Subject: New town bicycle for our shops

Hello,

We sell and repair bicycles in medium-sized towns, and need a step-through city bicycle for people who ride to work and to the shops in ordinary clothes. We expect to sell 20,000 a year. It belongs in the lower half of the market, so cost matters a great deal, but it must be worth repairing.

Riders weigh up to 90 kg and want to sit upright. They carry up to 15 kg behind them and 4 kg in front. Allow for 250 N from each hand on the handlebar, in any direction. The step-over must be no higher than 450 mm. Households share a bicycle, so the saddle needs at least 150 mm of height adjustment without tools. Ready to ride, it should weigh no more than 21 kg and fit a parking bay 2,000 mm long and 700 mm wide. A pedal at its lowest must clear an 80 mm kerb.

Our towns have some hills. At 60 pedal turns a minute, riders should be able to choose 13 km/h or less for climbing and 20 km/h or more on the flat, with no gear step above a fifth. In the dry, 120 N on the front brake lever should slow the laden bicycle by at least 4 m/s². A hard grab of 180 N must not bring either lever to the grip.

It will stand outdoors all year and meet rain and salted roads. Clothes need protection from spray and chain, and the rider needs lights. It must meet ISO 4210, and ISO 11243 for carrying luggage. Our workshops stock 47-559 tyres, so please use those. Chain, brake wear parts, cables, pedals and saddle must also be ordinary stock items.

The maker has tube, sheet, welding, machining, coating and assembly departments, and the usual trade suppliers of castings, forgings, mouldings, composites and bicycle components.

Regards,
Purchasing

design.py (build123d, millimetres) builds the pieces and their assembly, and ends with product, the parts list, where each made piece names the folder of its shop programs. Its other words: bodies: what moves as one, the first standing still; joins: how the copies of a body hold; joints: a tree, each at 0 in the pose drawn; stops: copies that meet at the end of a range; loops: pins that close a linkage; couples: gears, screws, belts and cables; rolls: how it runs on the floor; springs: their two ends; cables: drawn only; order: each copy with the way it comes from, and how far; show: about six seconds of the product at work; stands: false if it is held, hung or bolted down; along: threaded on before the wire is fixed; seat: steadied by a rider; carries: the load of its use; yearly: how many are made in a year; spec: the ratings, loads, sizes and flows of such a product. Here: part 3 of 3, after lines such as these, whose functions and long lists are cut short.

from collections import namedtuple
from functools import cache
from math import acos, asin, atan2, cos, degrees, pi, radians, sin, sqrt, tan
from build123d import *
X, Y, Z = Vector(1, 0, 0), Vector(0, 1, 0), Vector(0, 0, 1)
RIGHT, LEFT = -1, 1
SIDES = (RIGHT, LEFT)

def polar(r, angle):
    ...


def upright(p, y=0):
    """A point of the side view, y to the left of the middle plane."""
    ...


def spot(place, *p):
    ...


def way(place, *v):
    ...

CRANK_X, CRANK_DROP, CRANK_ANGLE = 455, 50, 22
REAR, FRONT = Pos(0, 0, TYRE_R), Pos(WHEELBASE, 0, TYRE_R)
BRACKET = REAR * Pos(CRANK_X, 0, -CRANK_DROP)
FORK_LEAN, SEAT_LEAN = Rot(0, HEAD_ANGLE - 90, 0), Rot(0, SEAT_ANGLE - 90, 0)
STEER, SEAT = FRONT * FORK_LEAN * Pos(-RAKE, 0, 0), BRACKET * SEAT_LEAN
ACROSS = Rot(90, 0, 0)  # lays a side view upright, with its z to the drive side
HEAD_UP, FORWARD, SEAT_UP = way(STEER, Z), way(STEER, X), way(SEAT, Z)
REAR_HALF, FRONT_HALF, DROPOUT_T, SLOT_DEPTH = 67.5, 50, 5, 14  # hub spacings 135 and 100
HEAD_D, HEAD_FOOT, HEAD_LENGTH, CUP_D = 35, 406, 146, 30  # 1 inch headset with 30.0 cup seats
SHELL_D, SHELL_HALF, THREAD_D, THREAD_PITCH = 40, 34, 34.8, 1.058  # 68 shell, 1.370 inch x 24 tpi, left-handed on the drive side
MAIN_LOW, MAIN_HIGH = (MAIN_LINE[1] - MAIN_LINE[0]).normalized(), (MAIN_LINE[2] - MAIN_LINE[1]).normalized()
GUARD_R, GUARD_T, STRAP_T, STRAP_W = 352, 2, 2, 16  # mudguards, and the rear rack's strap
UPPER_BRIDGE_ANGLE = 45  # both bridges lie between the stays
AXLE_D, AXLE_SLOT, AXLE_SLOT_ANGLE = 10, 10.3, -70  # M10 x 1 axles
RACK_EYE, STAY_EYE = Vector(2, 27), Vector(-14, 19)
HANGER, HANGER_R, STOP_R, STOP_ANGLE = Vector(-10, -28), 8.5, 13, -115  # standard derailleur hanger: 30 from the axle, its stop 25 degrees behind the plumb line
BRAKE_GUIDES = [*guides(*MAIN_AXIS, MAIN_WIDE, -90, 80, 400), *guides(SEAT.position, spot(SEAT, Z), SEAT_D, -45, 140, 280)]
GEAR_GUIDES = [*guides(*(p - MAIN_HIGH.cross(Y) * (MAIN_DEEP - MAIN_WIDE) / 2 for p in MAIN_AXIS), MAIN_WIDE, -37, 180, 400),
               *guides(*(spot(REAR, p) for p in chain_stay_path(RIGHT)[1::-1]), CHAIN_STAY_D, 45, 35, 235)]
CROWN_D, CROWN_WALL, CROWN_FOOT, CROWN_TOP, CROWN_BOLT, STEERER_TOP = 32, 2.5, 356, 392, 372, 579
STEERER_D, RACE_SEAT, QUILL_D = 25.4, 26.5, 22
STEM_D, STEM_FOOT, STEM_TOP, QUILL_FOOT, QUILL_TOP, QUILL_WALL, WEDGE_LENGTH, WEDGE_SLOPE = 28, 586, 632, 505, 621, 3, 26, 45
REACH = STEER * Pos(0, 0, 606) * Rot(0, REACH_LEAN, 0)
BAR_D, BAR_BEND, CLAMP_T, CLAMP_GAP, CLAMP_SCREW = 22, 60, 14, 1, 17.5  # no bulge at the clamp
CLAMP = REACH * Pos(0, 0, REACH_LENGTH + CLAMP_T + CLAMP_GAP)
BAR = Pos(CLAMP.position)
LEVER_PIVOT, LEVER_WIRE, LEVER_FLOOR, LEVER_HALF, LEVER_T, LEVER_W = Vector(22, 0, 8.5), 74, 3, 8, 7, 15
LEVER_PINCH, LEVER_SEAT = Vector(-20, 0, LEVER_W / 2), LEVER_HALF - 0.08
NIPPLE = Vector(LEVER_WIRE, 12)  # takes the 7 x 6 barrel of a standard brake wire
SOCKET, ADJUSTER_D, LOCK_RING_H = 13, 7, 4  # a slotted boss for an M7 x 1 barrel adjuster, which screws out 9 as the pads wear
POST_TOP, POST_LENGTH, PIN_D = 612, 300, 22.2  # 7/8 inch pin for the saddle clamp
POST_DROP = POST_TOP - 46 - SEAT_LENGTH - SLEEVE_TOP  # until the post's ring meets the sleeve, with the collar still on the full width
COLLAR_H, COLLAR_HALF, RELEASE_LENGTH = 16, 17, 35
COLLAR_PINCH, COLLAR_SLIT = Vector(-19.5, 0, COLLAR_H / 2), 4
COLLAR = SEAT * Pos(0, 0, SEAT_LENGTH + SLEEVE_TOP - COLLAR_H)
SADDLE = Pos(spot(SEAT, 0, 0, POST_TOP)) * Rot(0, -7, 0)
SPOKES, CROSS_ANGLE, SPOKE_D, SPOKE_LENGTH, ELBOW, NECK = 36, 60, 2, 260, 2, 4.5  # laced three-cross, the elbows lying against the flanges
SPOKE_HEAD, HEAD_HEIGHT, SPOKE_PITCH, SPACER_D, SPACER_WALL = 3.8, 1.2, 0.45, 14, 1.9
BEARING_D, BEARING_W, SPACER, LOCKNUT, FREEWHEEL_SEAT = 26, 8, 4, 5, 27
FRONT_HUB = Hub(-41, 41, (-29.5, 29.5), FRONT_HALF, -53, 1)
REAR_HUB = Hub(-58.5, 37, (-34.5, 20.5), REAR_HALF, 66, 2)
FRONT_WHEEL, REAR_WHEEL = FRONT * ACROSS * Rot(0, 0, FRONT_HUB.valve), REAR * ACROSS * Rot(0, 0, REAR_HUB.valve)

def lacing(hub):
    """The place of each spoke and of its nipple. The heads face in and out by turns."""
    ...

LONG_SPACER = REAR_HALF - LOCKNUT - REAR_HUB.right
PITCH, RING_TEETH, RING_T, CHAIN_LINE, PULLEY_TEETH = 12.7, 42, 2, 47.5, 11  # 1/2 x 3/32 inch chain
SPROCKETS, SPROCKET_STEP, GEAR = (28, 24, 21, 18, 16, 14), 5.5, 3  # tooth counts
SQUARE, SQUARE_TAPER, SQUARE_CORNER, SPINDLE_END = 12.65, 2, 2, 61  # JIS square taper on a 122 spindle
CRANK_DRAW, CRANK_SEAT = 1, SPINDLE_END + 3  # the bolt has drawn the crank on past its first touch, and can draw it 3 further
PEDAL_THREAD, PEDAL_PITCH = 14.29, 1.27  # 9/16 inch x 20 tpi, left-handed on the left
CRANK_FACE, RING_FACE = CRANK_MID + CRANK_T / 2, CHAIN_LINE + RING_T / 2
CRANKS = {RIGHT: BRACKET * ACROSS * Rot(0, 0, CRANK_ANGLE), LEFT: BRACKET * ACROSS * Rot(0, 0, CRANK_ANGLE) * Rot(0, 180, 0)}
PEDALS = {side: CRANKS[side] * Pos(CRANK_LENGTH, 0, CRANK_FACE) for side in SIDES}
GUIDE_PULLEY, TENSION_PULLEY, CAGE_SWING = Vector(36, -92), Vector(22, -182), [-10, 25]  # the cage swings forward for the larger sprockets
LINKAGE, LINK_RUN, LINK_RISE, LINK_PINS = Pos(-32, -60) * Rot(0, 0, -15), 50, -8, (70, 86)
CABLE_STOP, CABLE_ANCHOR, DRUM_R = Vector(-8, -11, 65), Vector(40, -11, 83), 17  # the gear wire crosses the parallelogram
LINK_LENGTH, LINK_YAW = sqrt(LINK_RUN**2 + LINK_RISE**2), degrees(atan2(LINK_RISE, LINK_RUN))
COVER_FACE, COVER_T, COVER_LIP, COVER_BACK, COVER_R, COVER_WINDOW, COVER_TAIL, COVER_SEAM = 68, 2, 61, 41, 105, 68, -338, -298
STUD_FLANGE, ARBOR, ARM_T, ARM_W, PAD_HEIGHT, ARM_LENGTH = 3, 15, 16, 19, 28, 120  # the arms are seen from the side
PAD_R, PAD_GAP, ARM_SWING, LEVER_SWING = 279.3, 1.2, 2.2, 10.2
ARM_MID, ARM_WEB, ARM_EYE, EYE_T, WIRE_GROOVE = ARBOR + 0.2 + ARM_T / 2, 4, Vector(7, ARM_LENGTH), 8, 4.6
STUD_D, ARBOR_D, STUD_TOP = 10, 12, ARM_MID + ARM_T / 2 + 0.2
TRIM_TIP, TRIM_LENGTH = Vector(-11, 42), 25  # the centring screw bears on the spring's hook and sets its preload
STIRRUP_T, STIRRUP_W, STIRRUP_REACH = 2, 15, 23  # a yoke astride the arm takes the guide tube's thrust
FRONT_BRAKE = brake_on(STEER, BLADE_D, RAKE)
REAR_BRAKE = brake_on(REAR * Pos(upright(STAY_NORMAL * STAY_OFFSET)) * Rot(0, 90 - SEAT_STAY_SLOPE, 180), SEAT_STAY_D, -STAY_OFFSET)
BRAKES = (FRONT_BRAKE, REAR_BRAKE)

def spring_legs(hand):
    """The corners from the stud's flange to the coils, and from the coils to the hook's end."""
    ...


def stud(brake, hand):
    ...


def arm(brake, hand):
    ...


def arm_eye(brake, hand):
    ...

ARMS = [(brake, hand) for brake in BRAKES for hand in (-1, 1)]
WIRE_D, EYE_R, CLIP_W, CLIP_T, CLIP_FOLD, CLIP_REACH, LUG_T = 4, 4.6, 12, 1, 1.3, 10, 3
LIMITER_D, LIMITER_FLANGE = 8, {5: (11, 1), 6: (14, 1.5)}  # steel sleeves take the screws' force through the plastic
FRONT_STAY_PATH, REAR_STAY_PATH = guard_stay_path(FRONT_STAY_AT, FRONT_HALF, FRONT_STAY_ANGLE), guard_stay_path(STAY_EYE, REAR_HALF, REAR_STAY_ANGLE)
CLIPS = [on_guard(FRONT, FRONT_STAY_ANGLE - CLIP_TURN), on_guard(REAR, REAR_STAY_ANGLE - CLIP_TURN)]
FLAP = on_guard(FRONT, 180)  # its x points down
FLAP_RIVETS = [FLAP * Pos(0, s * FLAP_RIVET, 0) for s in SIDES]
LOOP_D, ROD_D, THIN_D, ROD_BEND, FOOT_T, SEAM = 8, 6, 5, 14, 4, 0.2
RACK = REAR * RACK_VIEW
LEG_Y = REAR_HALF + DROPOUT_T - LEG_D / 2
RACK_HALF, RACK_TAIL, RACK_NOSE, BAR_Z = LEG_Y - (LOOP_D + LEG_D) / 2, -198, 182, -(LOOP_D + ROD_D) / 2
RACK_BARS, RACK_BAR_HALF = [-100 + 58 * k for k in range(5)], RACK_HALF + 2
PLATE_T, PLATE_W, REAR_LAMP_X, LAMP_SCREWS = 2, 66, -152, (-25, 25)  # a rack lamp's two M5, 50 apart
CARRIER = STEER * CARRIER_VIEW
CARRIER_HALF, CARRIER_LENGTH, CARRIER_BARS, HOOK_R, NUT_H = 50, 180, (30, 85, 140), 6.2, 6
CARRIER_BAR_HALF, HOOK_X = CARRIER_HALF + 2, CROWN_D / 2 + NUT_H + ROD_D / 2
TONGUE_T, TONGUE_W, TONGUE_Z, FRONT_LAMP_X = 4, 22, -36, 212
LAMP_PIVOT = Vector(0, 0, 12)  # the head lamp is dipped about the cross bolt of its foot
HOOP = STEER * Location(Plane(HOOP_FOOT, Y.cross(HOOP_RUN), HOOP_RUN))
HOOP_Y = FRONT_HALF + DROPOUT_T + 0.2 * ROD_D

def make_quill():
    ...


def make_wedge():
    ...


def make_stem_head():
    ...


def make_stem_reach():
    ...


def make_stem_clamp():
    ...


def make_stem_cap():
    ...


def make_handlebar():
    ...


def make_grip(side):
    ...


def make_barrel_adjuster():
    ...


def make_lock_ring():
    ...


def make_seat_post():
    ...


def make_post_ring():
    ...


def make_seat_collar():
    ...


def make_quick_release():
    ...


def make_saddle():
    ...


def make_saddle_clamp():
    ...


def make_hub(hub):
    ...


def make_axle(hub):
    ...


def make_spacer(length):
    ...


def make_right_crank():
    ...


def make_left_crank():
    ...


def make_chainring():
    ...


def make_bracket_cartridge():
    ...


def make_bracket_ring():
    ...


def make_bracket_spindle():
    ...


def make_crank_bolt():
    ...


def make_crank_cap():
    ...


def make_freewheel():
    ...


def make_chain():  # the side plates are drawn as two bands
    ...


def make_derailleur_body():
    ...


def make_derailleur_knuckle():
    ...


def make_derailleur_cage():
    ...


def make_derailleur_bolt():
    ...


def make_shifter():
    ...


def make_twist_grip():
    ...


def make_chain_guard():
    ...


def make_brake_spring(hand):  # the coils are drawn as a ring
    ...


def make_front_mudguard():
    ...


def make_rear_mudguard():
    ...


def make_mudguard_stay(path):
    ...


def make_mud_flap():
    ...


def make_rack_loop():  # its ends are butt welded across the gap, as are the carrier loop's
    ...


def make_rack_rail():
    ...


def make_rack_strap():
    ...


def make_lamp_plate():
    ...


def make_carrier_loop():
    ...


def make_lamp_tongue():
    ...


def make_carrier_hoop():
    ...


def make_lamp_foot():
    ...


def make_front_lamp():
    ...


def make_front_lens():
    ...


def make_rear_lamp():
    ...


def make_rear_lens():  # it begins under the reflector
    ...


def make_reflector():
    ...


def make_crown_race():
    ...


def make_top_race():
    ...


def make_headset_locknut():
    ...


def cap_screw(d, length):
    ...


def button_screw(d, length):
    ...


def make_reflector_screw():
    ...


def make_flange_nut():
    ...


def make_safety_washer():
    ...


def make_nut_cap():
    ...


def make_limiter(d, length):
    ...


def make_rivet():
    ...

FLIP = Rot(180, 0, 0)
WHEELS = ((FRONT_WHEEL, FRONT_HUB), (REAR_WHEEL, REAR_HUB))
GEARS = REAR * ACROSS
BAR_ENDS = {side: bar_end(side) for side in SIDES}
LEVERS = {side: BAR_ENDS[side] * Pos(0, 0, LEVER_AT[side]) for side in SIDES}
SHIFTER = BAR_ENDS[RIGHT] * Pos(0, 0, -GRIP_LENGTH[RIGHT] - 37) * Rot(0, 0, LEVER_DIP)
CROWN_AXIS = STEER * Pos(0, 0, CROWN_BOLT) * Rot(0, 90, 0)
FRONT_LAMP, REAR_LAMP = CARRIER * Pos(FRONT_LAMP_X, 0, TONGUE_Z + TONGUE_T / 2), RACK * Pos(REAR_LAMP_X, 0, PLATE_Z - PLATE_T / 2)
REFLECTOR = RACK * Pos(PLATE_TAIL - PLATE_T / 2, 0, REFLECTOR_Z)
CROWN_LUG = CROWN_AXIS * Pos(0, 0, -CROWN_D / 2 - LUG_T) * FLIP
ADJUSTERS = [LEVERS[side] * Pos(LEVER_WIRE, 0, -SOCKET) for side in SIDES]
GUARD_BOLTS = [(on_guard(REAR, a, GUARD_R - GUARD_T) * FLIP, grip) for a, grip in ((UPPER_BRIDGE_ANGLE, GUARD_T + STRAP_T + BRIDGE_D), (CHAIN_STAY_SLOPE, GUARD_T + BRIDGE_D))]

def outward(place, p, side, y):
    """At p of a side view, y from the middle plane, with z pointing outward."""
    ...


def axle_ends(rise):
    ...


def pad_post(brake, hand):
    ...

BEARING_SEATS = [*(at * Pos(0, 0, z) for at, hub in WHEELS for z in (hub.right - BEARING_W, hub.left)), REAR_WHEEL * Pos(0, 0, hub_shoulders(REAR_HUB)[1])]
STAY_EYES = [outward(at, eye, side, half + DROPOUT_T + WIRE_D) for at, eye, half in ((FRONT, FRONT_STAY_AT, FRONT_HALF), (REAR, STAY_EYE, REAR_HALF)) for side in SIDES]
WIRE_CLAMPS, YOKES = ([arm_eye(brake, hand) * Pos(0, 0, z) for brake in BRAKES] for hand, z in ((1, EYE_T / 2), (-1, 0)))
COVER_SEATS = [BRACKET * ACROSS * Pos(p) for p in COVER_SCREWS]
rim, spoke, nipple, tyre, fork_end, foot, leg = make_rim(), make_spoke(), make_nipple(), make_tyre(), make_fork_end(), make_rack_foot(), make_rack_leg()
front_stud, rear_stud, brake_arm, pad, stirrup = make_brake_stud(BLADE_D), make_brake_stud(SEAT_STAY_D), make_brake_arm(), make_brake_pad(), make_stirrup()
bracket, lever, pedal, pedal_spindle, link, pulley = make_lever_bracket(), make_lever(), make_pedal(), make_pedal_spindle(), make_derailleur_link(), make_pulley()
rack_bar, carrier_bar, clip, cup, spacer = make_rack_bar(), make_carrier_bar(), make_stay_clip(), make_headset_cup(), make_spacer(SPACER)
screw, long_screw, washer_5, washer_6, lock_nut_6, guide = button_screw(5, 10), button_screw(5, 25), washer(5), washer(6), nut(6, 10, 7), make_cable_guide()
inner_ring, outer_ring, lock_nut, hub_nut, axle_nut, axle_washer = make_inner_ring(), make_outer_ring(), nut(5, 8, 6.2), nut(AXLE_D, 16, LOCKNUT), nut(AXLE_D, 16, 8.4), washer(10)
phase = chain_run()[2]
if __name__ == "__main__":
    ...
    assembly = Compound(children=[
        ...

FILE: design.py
        *[FRONT * FORK_LEAN * ACROSS * Pos(0, 0, z) * fork_end for z in (FRONT_HALF, -FRONT_HALF - DROPOUT_T)],  # Fork end
        *[stud(FRONT_BRAKE, hand) * front_stud for hand in (-1, 1)],  # Front brake stud
        *[STEER * at * cup for at in (Pos(0, 0, HEAD_FOOT), Pos(0, 0, HEAD_FOOT + HEAD_LENGTH) * FLIP)],  # Headset cup
        STEER * Pos(0, 0, CROWN_TOP) * make_crown_race(),  # Crown race-1
        STEER * Pos(0, 0, HEAD_FOOT + HEAD_LENGTH + 8) * make_top_race(),  # Top race-1
        STEER * Pos(0, 0, HEAD_FOOT + HEAD_LENGTH + 18) * make_headset_locknut(),  # Headset locknut-1

        STEER * Pos(0, 0, QUILL_FOOT) * make_quill(),  # Quill-1
        STEER * Pos(0, 0, QUILL_FOOT) * make_wedge(),  # Wedge-1
        STEER * make_stem_head(),  # Stem head-1
        REACH * make_stem_reach(),  # Stem reach-1
        CLAMP * make_stem_clamp(),  # Stem clamp-1
        CLAMP * FLIP * make_stem_cap(),  # Stem cap-1
        STEER * Pos(0, 0, QUILL_TOP + 4) * cap_screw(8, 140),  # Stem bolt-1
        *[CLAMP * Pos(x, 0, CLAMP_GAP + CLAMP_T) * cap_screw(6, 25) for x in (-CLAMP_SCREW, CLAMP_SCREW)],  # Stem screw
        BAR * make_handlebar(),  # Handlebar-1
        BAR_ENDS[RIGHT] * make_grip(RIGHT),  # Right grip-1
        BAR_ENDS[LEFT] * make_grip(LEFT),  # Left grip-1
        SHIFTER * make_shifter(),  # Shifter-1
        SHIFTER * make_twist_grip(),  # Twist grip-1
        *[LEVERS[side] * bracket for side in SIDES],  # Lever bracket
        *[LEVERS[side] * ACROSS * lever for side in SIDES],  # Brake lever
        *[outward(LEVERS[side], Vector(LEVER_PINCH.X, LEVER_PINCH.Z), LEFT, LEVER_SEAT) * cap_screw(5, 16) for side in SIDES],  # Lever clamp screw
        *[outward(LEVERS[side], Vector(LEVER_PIVOT.X, LEVER_PIVOT.Z), LEFT, LEVER_SEAT) * long_screw for side in SIDES],  # Long screw
        *[at * make_barrel_adjuster() for at in ADJUSTERS],  # Barrel adjuster
        *[at * make_lock_ring() for at in ADJUSTERS],  # Lock ring
        *[at * make_limiter(5, GUARD_T) for at, grip in GUARD_BOLTS],  # Guard sleeve
        *[at * Pos(0, 0, LIMITER_FLANGE[5][1]) * long_screw for at, grip in GUARD_BOLTS],  # Long screw
        *[outward(LEVERS[side], Vector(LEVER_PIVOT.X, LEVER_PIVOT.Z), RIGHT, LEVER_SEAT) * lock_nut for side in SIDES],  # Lock nut
        *[at * Pos(0, 0, -grip) * FLIP * lock_nut for at, grip in GUARD_BOLTS],  # Lock nut
        SEAT * Pos(0, 0, POST_TOP) * make_seat_post(),  # Seat post-1
        SEAT * Pos(0, 0, POST_TOP) * make_post_ring(),  # Post ring-1
        COLLAR * make_seat_collar(),  # Seat collar-1
        outward(COLLAR, Vector(COLLAR_PINCH.X, COLLAR_PINCH.Z), RIGHT, COLLAR_HALF) * make_quick_release(),  # Quick release-1
        SADDLE * make_saddle(),  # Saddle-1
        SADDLE * make_saddle_clamp(),  # Saddle clamp-1
        FRONT_WHEEL * rim,  # Front rim-1
        REAR_WHEEL * rim,  # Rear rim-1
        FRONT_WHEEL * make_hub(FRONT_HUB),  # Front hub-1
        REAR_WHEEL * make_hub(REAR_HUB),  # Rear hub-1
        FRONT_WHEEL * make_axle(FRONT_HUB),  # Front axle-1
        REAR_WHEEL * make_axle(REAR_HUB),  # Rear axle-1
        *[at * place * spoke for at, hub in WHEELS for place, _ in lacing(hub)],  # Spoke
        *[at * place * nipple for at, hub in WHEELS for _, place in lacing(hub)],  # Nipple
        *[at * tyre for at, hub in WHEELS],  # Tyre

        *[at * inner_ring for at in BEARING_SEATS],  # Inner ring
        *[at * outer_ring for at in BEARING_SEATS],  # Outer ring
        *[at * spacer for k, at in enumerate(axle_ends(-LOCKNUT - SPACER)) if k != 2],  # Spacer
        REAR_WHEEL * Pos(0, 0, REAR_HUB.right) * make_spacer(LONG_SPACER),  # Long spacer-1
        *[at * hub_nut for at in axle_ends(-LOCKNUT)],  # Hub locknut
        *[outward(FRONT * FORK_LEAN, Vector(), side, FRONT_HALF + DROPOUT_T) * Rot(0, 0, -90 * side) * make_safety_washer() for side in SIDES],  # Safety washer
        *[at * axle_washer for at in axle_ends(DROPOUT_T)[2:]],  # Axle washer
        *[at * axle_nut for at in axle_ends(DROPOUT_T + 2)],  # Axle nut
        *[at * make_nut_cap() for at in axle_ends(DROPOUT_T + 2)[:2]],  # Nut cap
        BRACKET * ACROSS * make_bracket_cartridge(),  # Bracket cartridge-1
        BRACKET * ACROSS * make_bracket_ring(),  # Bracket ring-1
        CRANKS[RIGHT] * make_bracket_spindle(),  # Bracket spindle-1
        CRANKS[RIGHT] * make_right_crank(),  # Right crank-1
        CRANKS[LEFT] * make_left_crank(),  # Left crank-1
        CRANKS[RIGHT] * Pos(0, 0, RING_FACE - RING_T) * make_chainring(),  # Chainring-1
        *[CRANKS[side] * Pos(0, 0, CRANK_SEAT) * make_crank_bolt() for side in SIDES],  # Crank bolt
        *[CRANKS[side] * Pos(0, 0, CRANK_FACE) * make_crank_cap() for side in SIDES],  # Crank cap
        PEDALS[RIGHT] * pedal_spindle,  # Right pedal spindle-1
        PEDALS[LEFT] * pedal_spindle,  # Left pedal spindle-1

        PEDALS[RIGHT] * Rot(0, 0, -CRANK_ANGLE) * pedal,  # Right pedal-1
        PEDALS[LEFT] * Rot(0, 0, CRANK_ANGLE) * pedal,  # Left pedal-1
        GEARS * Rot(0, 0, phase[1]) * make_freewheel(),  # Freewheel-1
        GEARS * Pos(0, 0, CHAIN_LINE) * make_chain(),  # Chain-1
        GEARS * make_derailleur_body(),  # Derailleur body-1
        *[GEARS * LINKAGE * Pos(0, 0, z) * Rot(0, -LINK_YAW, 0) * link for z in LINK_PINS],  # Derailleur link
        GEARS * make_derailleur_knuckle(),  # Derailleur knuckle-1
        GEARS * make_derailleur_cage(),  # Derailleur cage-1
        GEARS * Pos(GUIDE_PULLEY + Z * CHAIN_LINE) * Rot(0, 0, phase[2]) * pulley,  # Guide pulley-1
        GEARS * Pos(TENSION_PULLEY + Z * CHAIN_LINE) * Rot(0, 0, phase[3]) * pulley,  # Tension pulley-1
        GEARS * Pos(HANGER + Z * (REAR_HALF + DROPOUT_T + 12)) * make_derailleur_bolt(),  # Derailleur bolt-1
        BRACKET * ACROSS * make_chain_guard(),  # Chain guard-1
        *[arm(brake, hand) * brake_arm for brake, hand in ARMS],  # Brake arm
        *[stud(brake, -1) * make_brake_spring(-1) for brake in BRAKES],  # Stirrup spring
        *[stud(brake, 1) * make_brake_spring(1) for brake in BRAKES],  # Anchor spring
        *[pad_post(brake, hand) * pad for brake, hand in ARMS],  # Brake pad
        *[at * Rot(0, 0, 180) * stirrup for at in YOKES],  # Stirrup
        *[at * FLIP * Pos(0, 0, EYE_T / 2 + STIRRUP_T) * button_screw(6, 20) for at in YOKES],  # Stirrup screw
        *[arm(brake, hand) * Pos(TRIM_TIP + X * TRIM_LENGTH) * Rot(0, 90, 0) * button_screw(4, TRIM_LENGTH) for brake, hand in ARMS],  # Centring screw
        *[stud(brake, hand) * Pos(0, 0, STUD_TOP + 1.6) * button_screw(6, 12) for brake, hand in ARMS],  # Stud screw
        *[stud(brake, hand) * Pos(0, 0, STUD_TOP) * washer_6 for brake, hand in ARMS],  # Washer
        *[pad_post(brake, hand) * Pos(0, 0, ARM_W / 2) * washer_6 for brake, hand in ARMS],  # Washer
        *[at * washer_6 for at in WIRE_CLAMPS],  # Washer
        *[at * Pos(0, 0, 1.6) * cap_screw(6, 10) for at in WIRE_CLAMPS],  # Pinch screw
        *[pad_post(brake, hand) * Pos(0, 0, ARM_W / 2 + 1.6) * lock_nut_6 for brake, hand in ARMS],  # Large lock nut
        *[at * Pos(0, 0, EYE_T / 2 + STIRRUP_T) * lock_nut_6 for at in YOKES],  # Large lock nut
        *[CROWN_AXIS * Pos(0, 0, HOOK_X) * turn * Pos(0, 0, ROD_D / 2) * make_flange_nut() for turn in (FLIP, Rot())],  # Flange nut
        CROWN_LUG * make_limiter(6, LUG_T),  # Crown sleeve-1
        CROWN_LUG * Pos(0, 0, LIMITER_FLANGE[6][1]) * cap_screw(6, 55),  # Crown bolt-1
        *[at * washer_5 for at in STAY_EYES + COVER_SEATS],  # Small washer
        *[at * Pos(0, 0, 1) * button_screw(5, 8) for at in COVER_SEATS],  # Guard screw
        *[at * Pos(0, 0, 1) * screw for at in STAY_EYES],  # Screw
        *[outward(REAR, RACK_EYE, side, REAR_HALF + DROPOUT_T + FOOT_T) * screw for side in SIDES],  # Screw
        *[outward(HOOP, Vector(), side, HOOP_Y + 0.2 * ROD_D) * screw for side in SIDES],  # Screw
        *[at * screw for at in (FRONT_LAMP * Pos(0, 0, -TONGUE_T) * FLIP, *(REAR_LAMP * Pos(0, y, PLATE_T) for y in LAMP_SCREWS))],  # Screw
        FRONT * ACROSS * make_front_mudguard(),  # Front mudguard-1
        REAR * ACROSS * make_rear_mudguard(),  # Rear mudguard-1
        FRONT * make_mudguard_stay(FRONT_STAY_PATH),  # Front mudguard stay-1
        REAR * make_mudguard_stay(REAR_STAY_PATH),  # Rear mudguard stay-1
        *[at * clip for at in CLIPS],  # Stay clip
        FLAP * make_mud_flap(),  # Mud flap-1
        *[at * Pos(0, 0, CLIP_T) * make_rivet() for at in CLIPS + FLAP_RIVETS],  # Rivet
        RACK * make_rack_loop(),  # Rack loop-1
        *[RACK * Pos(x, 0, BAR_Z) * rack_bar for x in RACK_BARS],  # Rack bar
        RACK * make_rack_rail(),  # Rack rail-1
        *[REAR * Pos(0, side * LEG_Y, 0) * leg for side in SIDES],  # Rack leg
        *[GEARS * Pos(RACK_EYE + Z * z) * foot for z in (REAR_HALF + DROPOUT_T, -REAR_HALF - DROPOUT_T - FOOT_T)],  # Rack foot
        REAR * make_rack_strap(),  # Rack strap-1
        RACK * make_lamp_plate(),  # Lamp plate-1
        REAR_LAMP * make_rear_lamp(),  # Rear lamp-1
        REAR_LAMP * make_rear_lens(),  # Rear lens-1
        REFLECTOR * make_reflector(),  # Reflector-1
        REFLECTOR * Pos(PLATE_T, 0, 0) * Rot(0, 90, 0) * make_reflector_screw(),  # Reflector screw-1
        STEER * make_carrier_loop(),  # Carrier loop-1
        *[CARRIER * Pos(x, 0, -ROD_D) * carrier_bar for x in CARRIER_BARS],  # Carrier bar
        CARRIER * make_lamp_tongue(),  # Lamp tongue-1
        HOOP * make_carrier_hoop(),  # Carrier hoop-1
        FRONT_LAMP * make_lamp_foot(),  # Lamp foot-1
        FRONT_LAMP * make_front_lamp(),  # Front lamp-1
        FRONT_LAMP * make_front_lens(),  # Front lens-1
    ])


# ---- The product
STEEL, SHEET, STAINLESS, ALLOY, DIE_CAST = "structural steel S355", "mild steel S235", "stainless steel 304", "aluminium 6061-T6", "aluminium A380"
BLACK, PLASTIC = "black paint", "black plastic"
PATCH = "with nylon locking patch DIN 267-28"  # on the screws that hold brake arms, mudguard stays, racks and lamps, and that set the brake springs


def made(material, finish, *names, **more):
    return {n: {"folder": n.lower().replace(" ", "_"), "material": material, "finish": finish, **more} for n in names}


def unit(name, material, finish, grams, *on_axis, **more):
    listed = [{"male": male, "d": d, "pitch": pitch, "from": [0, 0, a], "to": [0, 0, b]} for male, d, pitch, a, b in on_axis]
    return {"bought": name, "material": material, "finish": finish, "grams": grams, **({"threads": listed} if listed else {}), **more}


def copies(name, *numbers):
    return [f"{name}-{n}" for n in numbers]


def one(*names):
    return [f"{name}-1" for name in names]


def joined(kind, first, *others):
    return [[first, other, kind] for other in others]


def hinge(name, on, place, axis=Z, **more):
    return {"name": name, "type": "hinge", "on": on, "moves": name, "at": place.position, "axis": way(place, axis), **more}


def put(names, way_in=None, travel=40, **more):
    return {"put": [names] if isinstance(names, str) else names, **({"from": way_in, "travel": travel} if way_in else {}), **more}


def group(name, *steps):
    return {"group": name, "steps": list(steps)}


def cable(body, place, p, heading):
    return [body, spot(place, *p), way(place, *heading)]


def brake_cables(lever, side, k, run, mouth, heading):
    """The housing, the guide tube that seats in the stirrup, and the wire from the lever to the far arm."""
    near, far = (arm_eye(*ARMS[n]) for n in (k, k + 1))
    housing = [cable("steering", LEVERS[side], (LEVER_WIRE, 0, -SOCKET - LOCK_RING_H - 3), -Z), *run, cable(ARM_NAMES[k], near, mouth, heading)]
    guide = [housing[-1], cable(ARM_NAMES[k], near, (4, 15, 0), (1, -1.4, 0)), cable(ARM_NAMES[k], near, (STIRRUP_REACH - STIRRUP_T / 2, 0, 0), X)]
    wire = [cable(lever, LEVERS[side], upright(NIPPLE), -Z), *housing, *guide[1:], cable(ARM_NAMES[k + 1], far, (0, WIRE_GROOVE, EYE_T / 2 - 0.4), X)]
    return [{"d": d, "finish": finish, "through": line} for d, finish, line in ((5, "black rubber", housing), (5, "stainless steel", guide), (1.5, "stainless steel", wire))]


def wheel_parts(k):
    end, wires = ("Front", "Rear")[k], range(k * SPOKES + 1, (k + 1) * SPOKES + 1)
    return [*one(f"{end} rim", f"{end} hub"), f"Tyre-{k + 1}", *copies("Outer ring", *((1, 2), (3, 4, 5))[k]), *copies("Spoke", *wires), *copies("Nipple", *wires)]


def wheel_steps(k):
    end, wires = ("Front", "Rear")[k], range(k * SPOKES + 1, (k + 1) * SPOKES + 1)
    spacers = ("Long spacer-1", "Spacer-3") if k else ("Spacer-1", "Spacer-2")
    steps = [put(f"{end} hub-1"), put(f"{end} axle-1", Y, 160), *[put(["Inner ring-5", "Outer ring-5"], -Y, 70)] * k]
    for n, side in enumerate(SIDES, 2 * k + 1):
        steps += [put([f"Inner ring-{n}", f"Outer ring-{n}"], Y * side, 70), put(spacers[n - 2 * k - 1], Y * side, 60), put(f"Hub locknut-{n}", Y * side)]
    steps += [put(f"{end} rim-1", Y, 100), put(copies("Spoke", *wires), in_place="threaded")]
    steps += [put(f"Nipple-{n}", way(WHEELS[k][0] * place, Z), 16) for n, (_, place) in zip(wires, lacing(WHEELS[k][1]))]
    return [*steps, put(f"Tyre-{k + 1}", in_place="opened")]


def arm_parts(n):
    """Arm, pad with washer and nut, centring screw, and the stirrup or the wire's pinch screw."""
    k = (n + 1) // 2
    top = [f"Stirrup-{k}", f"Stirrup screw-{k}", f"Large lock nut-{k + 4}"] if n % 2 else [f"Washer-{k + 8}", f"Pinch screw-{k}"]
    return [f"Brake arm-{n}", f"Brake pad-{n}", f"Washer-{n + 4}", f"Large lock nut-{n}", f"Centring screw-{n}", *top]


def arm_steps(n):
    brake, hand = ARMS[n - 1]
    up, out = way(brake.place, Z), way(brake.place, X * hand)
    first, *rest = arm_parts(n)
    ways = [-out, out, out, out, *([-out, -up, up] if hand < 0 else [up, up])]
    return [put(f"{'Stirrup' if hand < 0 else 'Anchor'} spring-{(n + 1) // 2}", up, 40),
            group(f"arm {n}", put(first), *map(put, rest, ways)),
            put(f"@arm {n}", up, 30), put(f"Washer-{n}", up, 10), put(f"Stud screw-{n}", up, 20)]


def lever_steps(n):
    at = LEVERS[SIDES[n - 1]]
    return [group(f"adjuster {n}", put(f"Barrel adjuster-{n}"), put(f"Lock ring-{n}", way(at, Z), 22)),
            group(f"lever {n}", put(f"Lever bracket-{n}"), put(f"@adjuster {n}", way(at, -Z), 20),
                  put(f"Brake lever-{n}", way(at, Z), 20), put(f"Long screw-{n}", way(at, Y), 30), put(f"Lock nut-{n}", way(at, -Y), 15)),
            put(f"@lever {n}", way(at, Z), 175), put(f"Lever clamp screw-{n}", way(at, Y), 20)]


FRAME_WELDS = {"Bracket shell-1": one("Seat tube", "Main tube", "Right chain stay", "Left chain stay"), "Main tube-1": [*one("Head tube", "Gusset"), *copies("Cable guide", 1, 2, 5, 6)],
               "Seat tube-1": [*one("Main tube", "Gusset", "Seat sleeve", "Right seat stay", "Left seat stay", "Guard standoff"), *copies("Cable guide", 3, 4)],
               "Right chain stay-1": [*one("Right dropout", "Lower bridge", "Guard strut"), *copies("Cable guide", 7, 8)], "Left chain stay-1": one("Left dropout", "Lower bridge"),
               "Right seat stay-1": [*one("Right dropout", "Upper bridge"), "Rear brake stud-2"], "Left seat stay-1": one("Left dropout", "Upper bridge", "Rear brake stud")}
FORK_WELDS = {"Crown-1": one("Steerer", "Right fork blade", "Left fork blade"), "Right fork blade-1": one("Fork end", "Front brake stud"), "Left fork blade-1": ["Fork end-2", "Front brake stud-2"],
              "Stem reach-1": one("Stem head", "Stem clamp")}
RACK_WELDS = {"Rack loop-1": [*copies("Rack bar", 1, 2, 3, 4, 5), *copies("Rack leg", 1, 2), "Lamp plate-1"], "Rack rail-1": copies("Rack bar", 1, 3, 5), "Rack strap-1": ["Rack bar-5"],
              "Rack leg-1": ["Rack foot-1"], "Rack leg-2": ["Rack foot-2"], "Carrier loop-1": copies("Carrier bar", 1, 2, 3), "Lamp tongue-1": ["Carrier bar-3", "Carrier hoop-1"]}
ARM_NAMES = ("front right arm", "front left arm", "rear left arm", "rear right arm")
CARTRIDGE, DERAILLEUR, TWIST = "cartridge bottom bracket 68 x 122", "rear derailleur, 6 speeds, with springs and limit screws", "indexed twist shifter, 6 speeds"
SADDLE_UNIT = "city saddle with elastomer springs, 7 mm rails and 22.2 clamp"
HEAD_LAMP = "battery LED head lamp 3 V 0.5 W with white reflector, switch, cells and a tilting foot"
LAMP_THREADS = [{"male": False, "d": 5, "pitch": 0.8, "from": [0, y, 0], "to": [0, y, -10]} for y in LAMP_SCREWS]
SHIFT_RANGE = [degrees(asin((LINK_RISE + (k - GEAR) * SPROCKET_STEP) / LINK_LENGTH)) - LINK_YAW for k in (0, len(SPROCKETS) - 1)]
WIRE_RUN = (CABLE_ANCHOR - CABLE_STOP).normalized()
TWIST_RATIO = -DRUM_R / (Z * LINK_PINS[1] - CABLE_STOP).cross(WIRE_RUN).Y  # degrees of the links for one of the grip
BRAKE_EYES, GEAR_EYES = ([cable("frame", at, (0, 0, 0), Z) for at in places] for places in (BRAKE_GUIDES, GEAR_GUIDES))
BRAKE_RUN = [["steering", [935, 20, 880], [-0.4, 0.4, -1]], *BRAKE_EYES[:2], cable("frame", BRACKET, (166, 20, 92), (-1, 0, -0.7)), cable("frame", BRACKET, (50, 21, 53), -MAIN_LOW), *BRAKE_EYES[2:]]
GEAR_RUN = [cable("steering", SHIFTER, (55, 13, -20), (0.4, 0, -1)), ["steering", [1060, -20, 820], [0, 0.4, -1]], ["steering", [1005, 64, 730], [-1, 0.1, -0.8]],
            ["frame", [947, 56, 700], [-1, -0.3, -0.4]], *GEAR_EYES[:2], cable("frame", BRACKET, (186, 8, 62), (-1, 0, -0.7)), cable("frame", BRACKET, (80, -4, 22), -MAIN_LOW), cable("frame", BRACKET, (0, -16, -23), -X), *GEAR_EYES[2:],
            cable("frame", REAR, (-50, -98, 35), -X), cable("frame", REAR, (-111, -76, -14), -Z), cable("frame", GEARS * LINKAGE, CABLE_STOP - X * 21, X)]

product = {
    "name": "Step-through city bicycle", "yearly": 20000, "stands": False, "seat": "Saddle-1",
    "pieces": {
        **made(STEEL, BLACK, "Main tube", "Head tube", "Seat tube", "Seat sleeve", "Bracket shell", "Gusset", "Right chain stay", "Left chain stay", "Right seat stay", "Left seat stay",
               "Upper bridge", "Lower bridge", "Right dropout", "Left dropout", "Steerer", "Crown", "Right fork blade", "Left fork blade", "Fork end",
               "Quill", "Stem head", "Stem reach", "Stem clamp", "Stem cap", "Handlebar"),
        **made("cold-heading steel C10C", BLACK, "Front brake stud", "Rear brake stud"),

        **made(SHEET, BLACK, "Guard strut", "Guard standoff", "Rack loop", "Rack bar", "Rack rail", "Rack leg", "Rack foot", "Rack strap", "Lamp plate", "Carrier loop", "Carrier bar",
               "Carrier hoop", "Stay clip", "Cable guide"),
        **made(STEEL, BLACK, "Chainring", "Lamp tongue", "Stirrup"), **made(STEEL, "#6b5f66 paint", "Seat post"), **made(SHEET, "zinc steel", "Wedge", "Spacer", "Long spacer"),
        **made("alloy steel 42CrMo4", "zinc steel", "Front axle", "Rear axle"), **made(STAINLESS, "stainless steel", "Front mudguard stay", "Rear mudguard stay"),
        **made(STAINLESS, "stainless steel", "Spoke", flexible=True), **made("stainless spring steel 301", "stainless steel", "Stirrup spring", "Anchor spring"),  # spokes are hard drawn and tensioned to 1000 N
        **made("aluminium 6063-T6", "aluminium", "Front rim", folder="rim"), **made("aluminium 6063-T6", "black anodised", "Rear rim", folder="rim"),
        **made(ALLOY, "aluminium", "Front hub", "Rear hub", "Seat collar"), **made(ALLOY, BLACK, "Left crank"), **made(ALLOY, BLACK, "Right crank", set=True),
        **made(DIE_CAST, BLACK, "Lever bracket", "Brake arm"), **made(DIE_CAST, "aluminium", "Brake lever"),
        **made("PP", PLASTIC, "Front mudguard", "Rear mudguard", "Chain guard", "Mud flap", "Post ring"), **made("rubber EPDM", "black rubber", "Right grip", "Left grip"),
        "Tyre": unit("tyre 47-559 with reflective side bands, tube, valve and rim tape", "rubber", "black rubber", 850),
        "Nipple": unit("spoke nipple 2 mm", "brass", "nickel", 1, (False, SPOKE_D, SPOKE_PITCH, -13, 2)),
        "Headset cup": unit("headset cup 1 inch with ball retainer", "steel", "blackened steel", 30),
        "Crown race": unit("headset crown race 26.4", "steel", "blackened steel", 20),
        "Top race": unit("headset adjusting race 1 inch x 24 tpi", "steel", "blackened steel", 35, (False, STEERER_D, THREAD_PITCH, -3.95, 10)),
        "Headset locknut": unit("headset locknut 1 inch x 24 tpi", "steel", "blackened steel", 25, (False, STEERER_D, THREAD_PITCH, 0, 12)),
        # The threads of the cartridge and of the left pedal are left-handed
        "Bracket cartridge": unit(CARTRIDGE, "steel", "blackened steel", 120, (True, THREAD_D, THREAD_PITCH, SHELL_HALF, 19)),
        "Bracket spindle": unit(CARTRIDGE, "steel", "blackened steel", 160, (False, 8, 1, SPINDLE_END, 41), (False, 8, 1, -SPINDLE_END, -41)),
        "Crank bolt": unit("flanged crank bolt M8 x 1", "steel", "blackened steel", 18, (True, 8, 1, 0, -16)),
        "Crank cap": unit("crank dust cap M22 x 1", "PA6", PLASTIC, 3, (True, 22, 1, 0, -6)), "Nut cap": unit("push-on cap for M10 nuts", "LDPE", PLASTIC, 2),
        "Bracket ring": unit("bottom bracket left cup 1.370 inch x 24 tpi", "steel", "blackened steel", 25, (True, THREAD_D, THREAD_PITCH, -SHELL_HALF, -19)),
        **{f"{hand} pedal": unit(f"pedal 9/16 inch, {hand.lower()}, with amber reflectors", "PP", PLASTIC, 100) for hand in ("Right", "Left")},
        **{f"{hand} pedal spindle": unit(f"pedal 9/16 inch, {hand.lower()}, with amber reflectors", "steel", "blackened steel", 70, (True, PEDAL_THREAD, PEDAL_PITCH, 0, -12)) for hand in ("Right", "Left")},
        "Freewheel": unit("screw-on freewheel 14-28, 6 speeds, with ratchet and pawls", "steel", "blackened steel", 430, (False, THREAD_D, THREAD_PITCH, FREEWHEEL_SEAT, 38)),
        "Chain": unit("roller chain 1/2 x 3/32 inch, 118 links", "steel", "blackened steel", 320),

        "Derailleur body": unit(DERAILLEUR, "steel", BLACK, 90), "Derailleur link": unit(DERAILLEUR, "steel", BLACK, 30),
        "Derailleur knuckle": unit(DERAILLEUR, "steel", BLACK, 50), "Derailleur cage": unit(DERAILLEUR, "steel", BLACK, 60),
        "Guide pulley": unit(DERAILLEUR, "acetal", PLASTIC, 8), "Tension pulley": unit(DERAILLEUR, "acetal", "#b0283a plastic", 8),
        "Derailleur bolt": unit("derailleur mounting bolt M10 x 1", "steel", "blackened steel", 14, (True, 10, 1, -11, -18)),
        "Shifter": unit(TWIST, "PA6", PLASTIC, 55), "Twist grip": unit(TWIST, "PA6", PLASTIC, 25),
        "Brake pad": unit("V-brake pad 55 mm with M6 post", "rubber", "black rubber", 20, (True, 6, 1, 0, 20)),
        "Saddle": unit(SADDLE_UNIT, "PP", "#22262e plastic", 600), "Saddle clamp": unit(SADDLE_UNIT, "steel", "blackened steel", 130),
        "Flange nut": unit("serrated flange nut DIN 6923 M6", "steel", "zinc steel", 3, (False, 6, 1, 0, NUT_H)),
        "Barrel adjuster": unit("slotted barrel adjuster M7 x 1", "aluminium", "aluminium", 3, (True, ADJUSTER_D, 1, -LOCK_RING_H, SOCKET + 2)),
        "Lock ring": unit("slotted lock ring M7 x 1", "aluminium", "aluminium", 1, (False, ADJUSTER_D, 1, -LOCK_RING_H, 0)),
        "Safety washer": unit("hooked wheel retention washer M10", "steel", "zinc steel", 5),
        "Guard sleeve": unit("flanged compression limiter M5 x 2", "steel", "zinc steel", 1), "Crown sleeve": unit("flanged compression limiter M6 x 3", "steel", "zinc steel", 2),
        "Reflector": unit("red rear reflector 66 x 30 with an M5 insert", "acrylic", "#c0281e plastic", 15, threads=[{"male": False, "d": 5, "pitch": 0.8, "from": [0, 0, 0], "to": [-7, 0, 0]}]),
        "Quick release": unit("seat quick release M6 x 35", "steel", "chrome", 40, (True, 6, 1, -15, -RELEASE_LENGTH)),
        # Each lens clips onto its housing and comes off for the cells
        "Lamp foot": unit(HEAD_LAMP, "steel", "blackened steel", 15, (False, 5, 0.8, 0, 8)), "Front lamp": unit(HEAD_LAMP, "ABS", PLASTIC, 80), "Front lens": unit(HEAD_LAMP, "PC", "clear", 10),
        "Rear lamp": unit("battery LED tail lamp 3 V 0.1 W with switch and cells", "ABS", PLASTIC, 80, threads=LAMP_THREADS), "Rear lens": unit("battery LED tail lamp 3 V 0.1 W with switch and cells", "PC", "#c0281e plastic", 15),
        **{name: {"bought": size} for name, size in {
            "Inner ring": "BEARING 6000", "Outer ring": "BEARING 6000", "Hub locknut": "ISO4035 M10x1", "Axle nut": "ISO4032 M10x1", "Axle washer": "ISO7089 M10",
            "Washer": "ISO7089 M6", "Small washer": "ISO7089 M5", "Lock nut": "ISO7040 M5", "Large lock nut": "ISO7040 M6", "Reflector screw": "ISO4017 M5x8", "Rivet": "RIVET 4x3"}.items()},
        **{name: {"bought": size, "finish": "zinc flake steel"} for name, size in {
            "Screw": f"ISO7380 M5x10 {PATCH}", "Long screw": "ISO7380 M5x25", "Stud screw": f"ISO7380 M6x12 {PATCH}",
            "Lever clamp screw": "ISO4762 M5x16", "Stem screw": "ISO4762 M6x25", "Stem bolt": "ISO4762 M8x140", "Crown bolt": "ISO4762 M6x55", "Pinch screw": "ISO4762 M6x10",
            "Stirrup screw": "ISO7380 M6x20", "Centring screw": f"ISO7380 M4x25 {PATCH}", "Guard screw": "ISO7380 M5x8"}.items()}},
    "bodies": {
        "frame": ["Main tube-1"],
        "steering": [*one("Steerer", "Crown", "Right fork blade", "Left fork blade", "Crown race", "Top race", "Headset locknut", "Quill", "Wedge", "Stem head", "Stem reach", "Stem clamp", "Stem cap",
                          "Stem bolt", "Handlebar", "Right grip", "Left grip", "Shifter", "Front axle", "Stirrup spring", "Anchor spring", "Crown bolt", "Front mudguard", "Front mudguard stay",
                          "Stay clip", "Rivet", "Carrier loop", "Lamp tongue", "Carrier hoop", "Lamp foot", "Crown sleeve"),
                     *(c for name in ("Fork end", "Front brake stud", "Stem screw", "Lever bracket", "Lever clamp screw", "Long screw", "Lock nut", "Inner ring", "Spacer", "Hub locknut",
                                      "Safety washer", "Axle nut", "Nut cap", "Stud screw", "Washer", "Barrel adjuster", "Lock ring", "Flange nut", "Small washer") for c in copies(name, 1, 2)),
                     *copies("Carrier bar", 1, 2, 3), *copies("Screw", 1, 2, 7, 8, 9), "Mud flap-1", *copies("Rivet", 3, 4)],
        "lamp dip": one("Front lamp", "Front lens"),
        "front wheel": wheel_parts(0), "rear wheel": [*wheel_parts(1), "Freewheel-1"],  # the freewheel's pawls also let the wheel coast
        "cranks": [*one("Bracket spindle", "Right crank", "Left crank", "Chainring", "Right pedal spindle", "Left pedal spindle"), *copies("Crank bolt", 1, 2), *copies("Crank cap", 1, 2)],
        "right pedal": ["Right pedal-1"], "left pedal": ["Left pedal-1"], "right lever": ["Brake lever-1"], "left lever": ["Brake lever-2"],
        **{name: arm_parts(n) for n, name in enumerate(ARM_NAMES, 1)},
        "twist grip": ["Twist grip-1"], "inner link": ["Derailleur link-1"], "outer link": ["Derailleur link-2"], "knuckle": ["Derailleur knuckle-1"], "cage": ["Derailleur cage-1"],
        "saddle height": one("Seat post", "Post ring", "Saddle", "Saddle clamp"), "guide pulley": ["Guide pulley-1"], "tension pulley": ["Tension pulley-1"]},
    "joins": [
        *(j for first, others in (FRAME_WELDS | FORK_WELDS | RACK_WELDS).items() for j in joined("weld", first, *others)),  # TIG and MIG; the rods are resistance welded
        *joined("press", "Head tube-1", *copies("Headset cup", 1, 2)), *joined("press", "Steerer-1", "Crown race-1"), *joined("press", "Handlebar-1", *one("Right grip", "Left grip")),
        *joined("press", "Front hub-1", *copies("Outer ring", 1, 2)), *joined("press", "Rear hub-1", *copies("Outer ring", 3, 4, 5)), *joined("stake", "Right crank-1", "Chainring-1"),
        *joined("press", "Bracket spindle-1", *one("Right crank", "Left crank")), *([f"Axle nut-{n}", f"Nut cap-{n}", "press"] for n in (1, 2)),
        *joined("solder", "Stem head-1", "Quill-1"),  # brazed over the socket's length, so that no weld toe lies where the quill bends most
        *joined("clamp", "Handlebar-1", *one("Stem clamp", "Stem cap", "Shifter"), *copies("Lever bracket", 1, 2)),
        *joined("clamp", "Quill-1", "Steerer-1"),  # no collar: the bolt draws the wedge up and jams the quill in the steerer
        *joined("press", "Seat post-1", "Post ring-1"), *joined("clamp", "Seat collar-1", "Seat sleeve-1"), *joined("clamp", "Saddle clamp-1", "Seat post-1")],
    # Stem height, the angles of bar and levers, the brakes' settings and the saddle's tilt are set at their screws and have no joint
    "joints": [
        hinge("steering", "frame", STEER, range=[-90, 90], holds_by="hand"),  # the cables end its travel
        hinge("front wheel", "steering", FRONT, Y), hinge("rear wheel", "frame", REAR, Y), hinge("cranks", "frame", BRACKET, Y),
        *(hinge(name, "cranks", Pos(PEDALS[side].position), Y) for name, side in (("right pedal", RIGHT), ("left pedal", LEFT))),
        # The arms' springs return the levers through the wires; the range ends where the pads touch, 19 degrees (17 of wire) before the blades meet the grips
        *(hinge(name, "steering", LEVERS[side] * Pos(LEVER_PIVOT), -Y, range=[0, LEVER_SWING], holds_by="hand") for name, side in (("right lever", RIGHT), ("left lever", LEFT))),
        *(hinge(name, "steering" if brake is FRONT_BRAKE else "frame", stud(brake, hand), Z * hand, range=[0, ARM_SWING]) for name, (brake, hand) in zip(ARM_NAMES, ARMS)),
        hinge("saddle height", "frame", SEAT, type="slide", range=[-POST_DROP, 45], comes_out=True, holds_by=["Seat sleeve-1", "Seat post-1"]),  # the collar squeezes the slit sleeve onto the post, which is raised to its insertion mark at most
        hinge("twist grip", "steering", SHIFTER, range=sorted(a / TWIST_RATIO for a in SHIFT_RANGE), holds_by=["Shifter-1", "Twist grip-1"]),
        hinge("outer link", "frame", GEARS * LINKAGE * Pos(0, 0, LINK_PINS[1]), -Y, range=SHIFT_RANGE), hinge("inner link", "frame", GEARS * LINKAGE * Pos(0, 0, LINK_PINS[0]), -Y),
        hinge("knuckle", "outer link", GEARS * LINKAGE * Pos(LINK_RUN, 0, LINK_PINS[1] + LINK_RISE), -Y),
        hinge("cage", "knuckle", GEARS * Pos(GUIDE_PULLEY + Z * LINK_PINS[0]), range=CAGE_SWING, holds_by="load"),  # the chain draws it forward against the spring in the knuckle
        hinge("lamp dip", "steering", FRONT_LAMP * Pos(LAMP_PIVOT), Y, range=[-3, 15], holds_by=["Lamp foot-1", "Front lamp-1"]),  # at 10 the beam meets the road 10 m ahead
        *(hinge(name, "cage", GEARS * Pos(p + Z * CHAIN_LINE), -Z) for name, p in (("guide pulley", GUIDE_PULLEY), ("tension pulley", TENSION_PULLEY)))],
    "loops": [{"between": ["inner link", "knuckle"], "at": spot(GEARS * LINKAGE, LINK_RUN, 0, LINK_PINS[0] + LINK_RISE), "axis": way(GEARS * LINKAGE, Y)}],
    "stops": [{"joint": "saddle height", "at": -POST_DROP, "between": ["Post ring-1", "Seat sleeve-1"]},
              *({"joint": name, "at": 0, "between": [f"Brake lever-{n}", f"Lever bracket-{n}"]} for n, name in enumerate(("right lever", "left lever"), 1)),
              *({"joint": name, "at": ARM_SWING, "between": [f"Brake pad-{n}", "Front rim-1" if n < 3 else "Rear rim-1"]} for n, name in enumerate(ARM_NAMES, 1))],
    "couples": [
        # The chain is drawn on one sprocket; it follows the cage to the others
        {"follows": "rear wheel", "drive": "cranks", "between": ["Freewheel-1", "Chainring-1"], "belt": "Chain-1"},
        {"follows": "guide pulley", "drive": "cranks", "between": ["Guide pulley-1", "Chainring-1"], "belt": "Chain-1", "crossed": True},
        {"follows": "tension pulley", "drive": "cranks", "between": ["Tension pulley-1", "Chainring-1"], "belt": "Chain-1"},
        {"follows": "outer link", "drive": "twist grip", "ratio": TWIST_RATIO, "cable": True},
        *({"follows": name, "drive": "left lever" if n < 3 else "right lever", "ratio": ARM_SWING / LEVER_SWING, "cable": True} for n, name in enumerate(ARM_NAMES, 1))],
    "springs": [{"copy": f"{'Stirrup' if hand < 0 else 'Anchor'} spring-{k // 2 + 1}", "from": ["steering" if k < 2 else "frame", spot(stud(brake, hand), spring_legs(hand)[0][0])],
                 "to": [ARM_NAMES[k], spot(stud(brake, hand), spring_legs(hand)[1][-1])]} for k, (brake, hand) in enumerate(ARMS)],
    "rolls": {"along": [1, 0, 0], "wheels": [["front wheel", "Tyre-1"], ["rear wheel", "Tyre-2"]], "driven_by": "rear wheel"},
    "cables": [*brake_cables("left lever", LEFT, 0, [["steering", [1020, -20, 850], [0, -0.35, -1]]], (-18, 52, 36), (0.1, -1, -0.9)),
               *brake_cables("right lever", RIGHT, 2, BRAKE_RUN, (-24, 36, -22), (-0.2, -0.7, 1)),
               {"d": 4, "finish": "black rubber", "through": GEAR_RUN},
               {"d": 1.2, "finish": "stainless steel", "through": [cable("twist grip", SHIFTER, (0, DRUM_R, -13), X), cable("steering", SHIFTER, (48, 13, -13), X), *GEAR_RUN,
                                                                    *(cable(body, GEARS * LINKAGE, p, WIRE_RUN) for body, p in (("frame", CABLE_STOP), ("outer link", CABLE_ANCHOR)))]}],
    "order": [
        put("Bracket shell-1"), put("Seat tube-1", SEAT_UP), put("Seat sleeve-1", SEAT_UP, 60), put("Main tube-1", MAIN_LOW), put("Head tube-1", FORWARD), put("Gusset-1", FORWARD),
        put("Right chain stay-1", -X), put("Right seat stay-1", way(SEAT, -1, -0.5, 0)), put(one("Upper bridge", "Lower bridge"), Y),
        put("Left chain stay-1", Vector(-1, 0.9, 0.1)), put("Left seat stay-1", way(SEAT, -1, 2, 0)), put(one("Right dropout", "Left dropout"), upright(polar(-1, 22))),
        put(copies("Rear brake stud", 1, 2), way(REAR_BRAKE.place, Z)), put("Guard strut-1", Z), put("Guard standoff-1", -Y),
        *(put(f"Cable guide-{n}", way(at, X), 10) for n, at in enumerate(BRAKE_GUIDES + GEAR_GUIDES, 1)), put("Headset cup-1", -HEAD_UP), put("Headset cup-2", HEAD_UP),
        group("fork", put("Steerer-1"), put("Crown-1", -HEAD_UP), put("Right fork blade-1", -Y), put("Left fork blade-1", Y), put(copies("Fork end", 1, 2), -HEAD_UP),
              put(copies("Front brake stud", 1, 2), FORWARD), put("Crown race-1", HEAD_UP, 200)),
        put("@fork", -HEAD_UP, 200), put("Top race-1", HEAD_UP), put("Headset locknut-1", HEAD_UP),
        group("cartridge", put(one("Bracket cartridge", "Bracket spindle"))), put("@cartridge", -Y, 110), put("Bracket ring-1", Y, 50),
        group("crankset", put("Right crank-1"), put("Chainring-1", Y, 10)), put("@crankset", -Y), put("Left crank-1", Y),
        put("Crank bolt-1", -Y), put("Crank bolt-2", Y),
        group("rack", put("Rack loop-1"), put(copies("Rack bar", 1, 2, 3, 4, 5), -Z), put("Rack rail-1", Z), put("Lamp plate-1", -Z), put("Rack strap-1", X),
              *(put(f"{name}-{n}", Y * side) for name in ("Rack leg", "Rack foot") for n, side in enumerate(SIDES, 1))),
        put("@rack", upright(polar(1, UPPER_BRIDGE_ANGLE + 90)), 120), put("Screw-5", -Y), put("Screw-6", Y),
        group("rear guard", put("Rear mudguard-1"), put("Rear mudguard stay-1", way(CLIPS[1], Z)), put("Stay clip-2", way(CLIPS[1], Z)), put("Rivet-2", way(CLIPS[1], Z))),
        put("@rear guard", path=[upright(polar(-30, 25)), X * -300 + Z * -150]),
        *(step for n, (at, grip) in enumerate(GUARD_BOLTS, 3) for step in (put(f"Guard sleeve-{n - 2}", way(at, Z), 10), put(f"Long screw-{n}", way(at, Z)), put(f"Lock nut-{n}", way(at, -Z), 12))),
        group("front guard", put("Front mudguard-1"), put("Front mudguard stay-1", way(CLIPS[0], Z)), put("Stay clip-1", way(CLIPS[0], Z)), put("Rivet-1", way(CLIPS[0], Z)), put("Mud flap-1", way(FLAP, Z)), put(copies("Rivet", 3, 4), way(FLAP, Z))),
        put("@front guard", -HEAD_UP, 100), put("Crown sleeve-1", -FORWARD, 10), put("Crown bolt-1", -FORWARD, 65), put("Flange nut-1", FORWARD),
        *(put(f"{name}-{n}", Y * side) for name in ("Small washer", "Screw") for n, side in enumerate(SIDES * 2, 1)),
        group("front wheel", *wheel_steps(0)), put("@front wheel", -HEAD_UP, 120),
        group("rear wheel", *wheel_steps(1), put("Freewheel-1", -Y, 70)), put("@rear wheel", path=[upright(polar(26, AXLE_SLOT_ANGLE)), Z * -40, Vector(-200, 0, -200)]),
        *(put(f"{name}-{n}", Y * side) for name, sides in (("Safety washer", SIDES), ("Axle washer", SIDES), ("Axle nut", SIDES * 2)) for n, side in enumerate(sides, 1)),
        group("derailleur", put([*one("Derailleur body", "Derailleur knuckle", "Derailleur cage", "Guide pulley", "Tension pulley"), *copies("Derailleur link", 1, 2)])),
        put("@derailleur", path=[Y * -5, Z * -20, Y * -80]), put("Derailleur bolt-1", -Y), put("Chain-1", in_place="threaded"),
        *(step for n in range(1, 5) for step in arm_steps(n)),
        group("carrier", put("Carrier loop-1"), put(copies("Carrier bar", 1, 2, 3), -Z), put("Lamp tongue-1", way(CARRIER, -Z)), put("Carrier hoop-1", -Z)),
        put("@carrier", FORWARD, 60), put("Flange nut-2", FORWARD), put("Screw-7", -Y), put("Screw-8", Y),
        group("stem", put("Stem head-1"), put("Stem reach-1", way(REACH, Z)), put("Stem clamp-1", way(REACH, Z)), put("Quill-1", -HEAD_UP), put("Wedge-1", -HEAD_UP), put("Stem bolt-1", HEAD_UP, 150)),

        put("@stem", HEAD_UP, 120), put("Handlebar-1", way(CLAMP, Z)), put("Stem cap-1", way(CLAMP, Z)), put(copies("Stem screw", 1, 2), way(CLAMP, Z)),
        *lever_steps(1), *lever_steps(2), group("shifter", put(one("Shifter", "Twist grip"))), put("@shifter", way(SHIFTER, Z), 160),
        put("Right grip-1", way(BAR_ENDS[RIGHT], Z), 90), put("Left grip-1", way(BAR_ENDS[LEFT], Z), 125),
        put("Chain guard-1", turn={"at": spot(CRANKS[RIGHT], COVER_WINDOW, 0, COVER_FACE), "axis": way(CRANKS[RIGHT], Y), "angle": 25}, path=[way(CRANKS[RIGHT], X) * 130, Y * -60]),
        put(copies("Small washer", 5, 6), -Y), put(copies("Guard screw", 1, 2), -Y), *(put(f"{name}-{n}", Y * side) for name in ("Crank cap", "Nut cap") for n, side in enumerate(SIDES, 1)),
        *(step for hand, side in (("Right", RIGHT), ("Left", LEFT)) for step in (group(f"{hand} pedal", put(one(f"{hand} pedal", f"{hand} pedal spindle"))), put(f"@{hand} pedal", Y * side))),
        group("head lamp", put(one("Lamp foot", "Front lamp", "Front lens"))), put("@head lamp", FORWARD), put("Screw-9", way(CARRIER, -Z), 14),
        put("Reflector-1", way(RACK, -X)), put("Reflector screw-1", way(RACK, X), 12),
        group("tail lamp", put(one("Rear lamp", "Rear lens"))), put("@tail lamp", path=[way(RACK, -X) * 5, Y * -120]), put(copies("Screw", 10, 11), way(RACK, Z)),
        put("Seat collar-1", SEAT_UP), group("post", put("Seat post-1"), put("Post ring-1", SEAT_UP, 50)), put("@post", SEAT_UP, 130), put("Quick release-1", -Y, 45),
        group("saddle", put(one("Saddle", "Saddle clamp"))), put("@saddle", SEAT_UP)],
    "carries": [{"on": ["Saddle-1"], "newtons": 1000}, {"on": ["Rack loop-1"], "newtons": 200}, {"on": ["Carrier loop-1"], "newtons": 50}],
    "spec": {"size": [1760, 600, 990], "grams": 18000, "work": [{"drive": "left lever", "by": "hand", "out": "front left arm", "travel": ARM_SWING, "newtons": 750 * PAD_HEIGHT}]},
    "show": [{"move": {"cranks": 360, "right pedal": -360, "left pedal": -360}, "seconds": 3, "steady": True}, {"move": {"right lever": LEVER_SWING, "left lever": LEVER_SWING}, "seconds": 0.6},
             {"move": {"right lever": 0, "left lever": 0}, "seconds": 0.4}, {"move": {"steering": 40}, "seconds": 0.8}, {"move": {"steering": -30}, "seconds": 1}, {"move": {"steering": 0}, "seconds": 0.6},
             {"light": True, "seconds": 0.6}]}
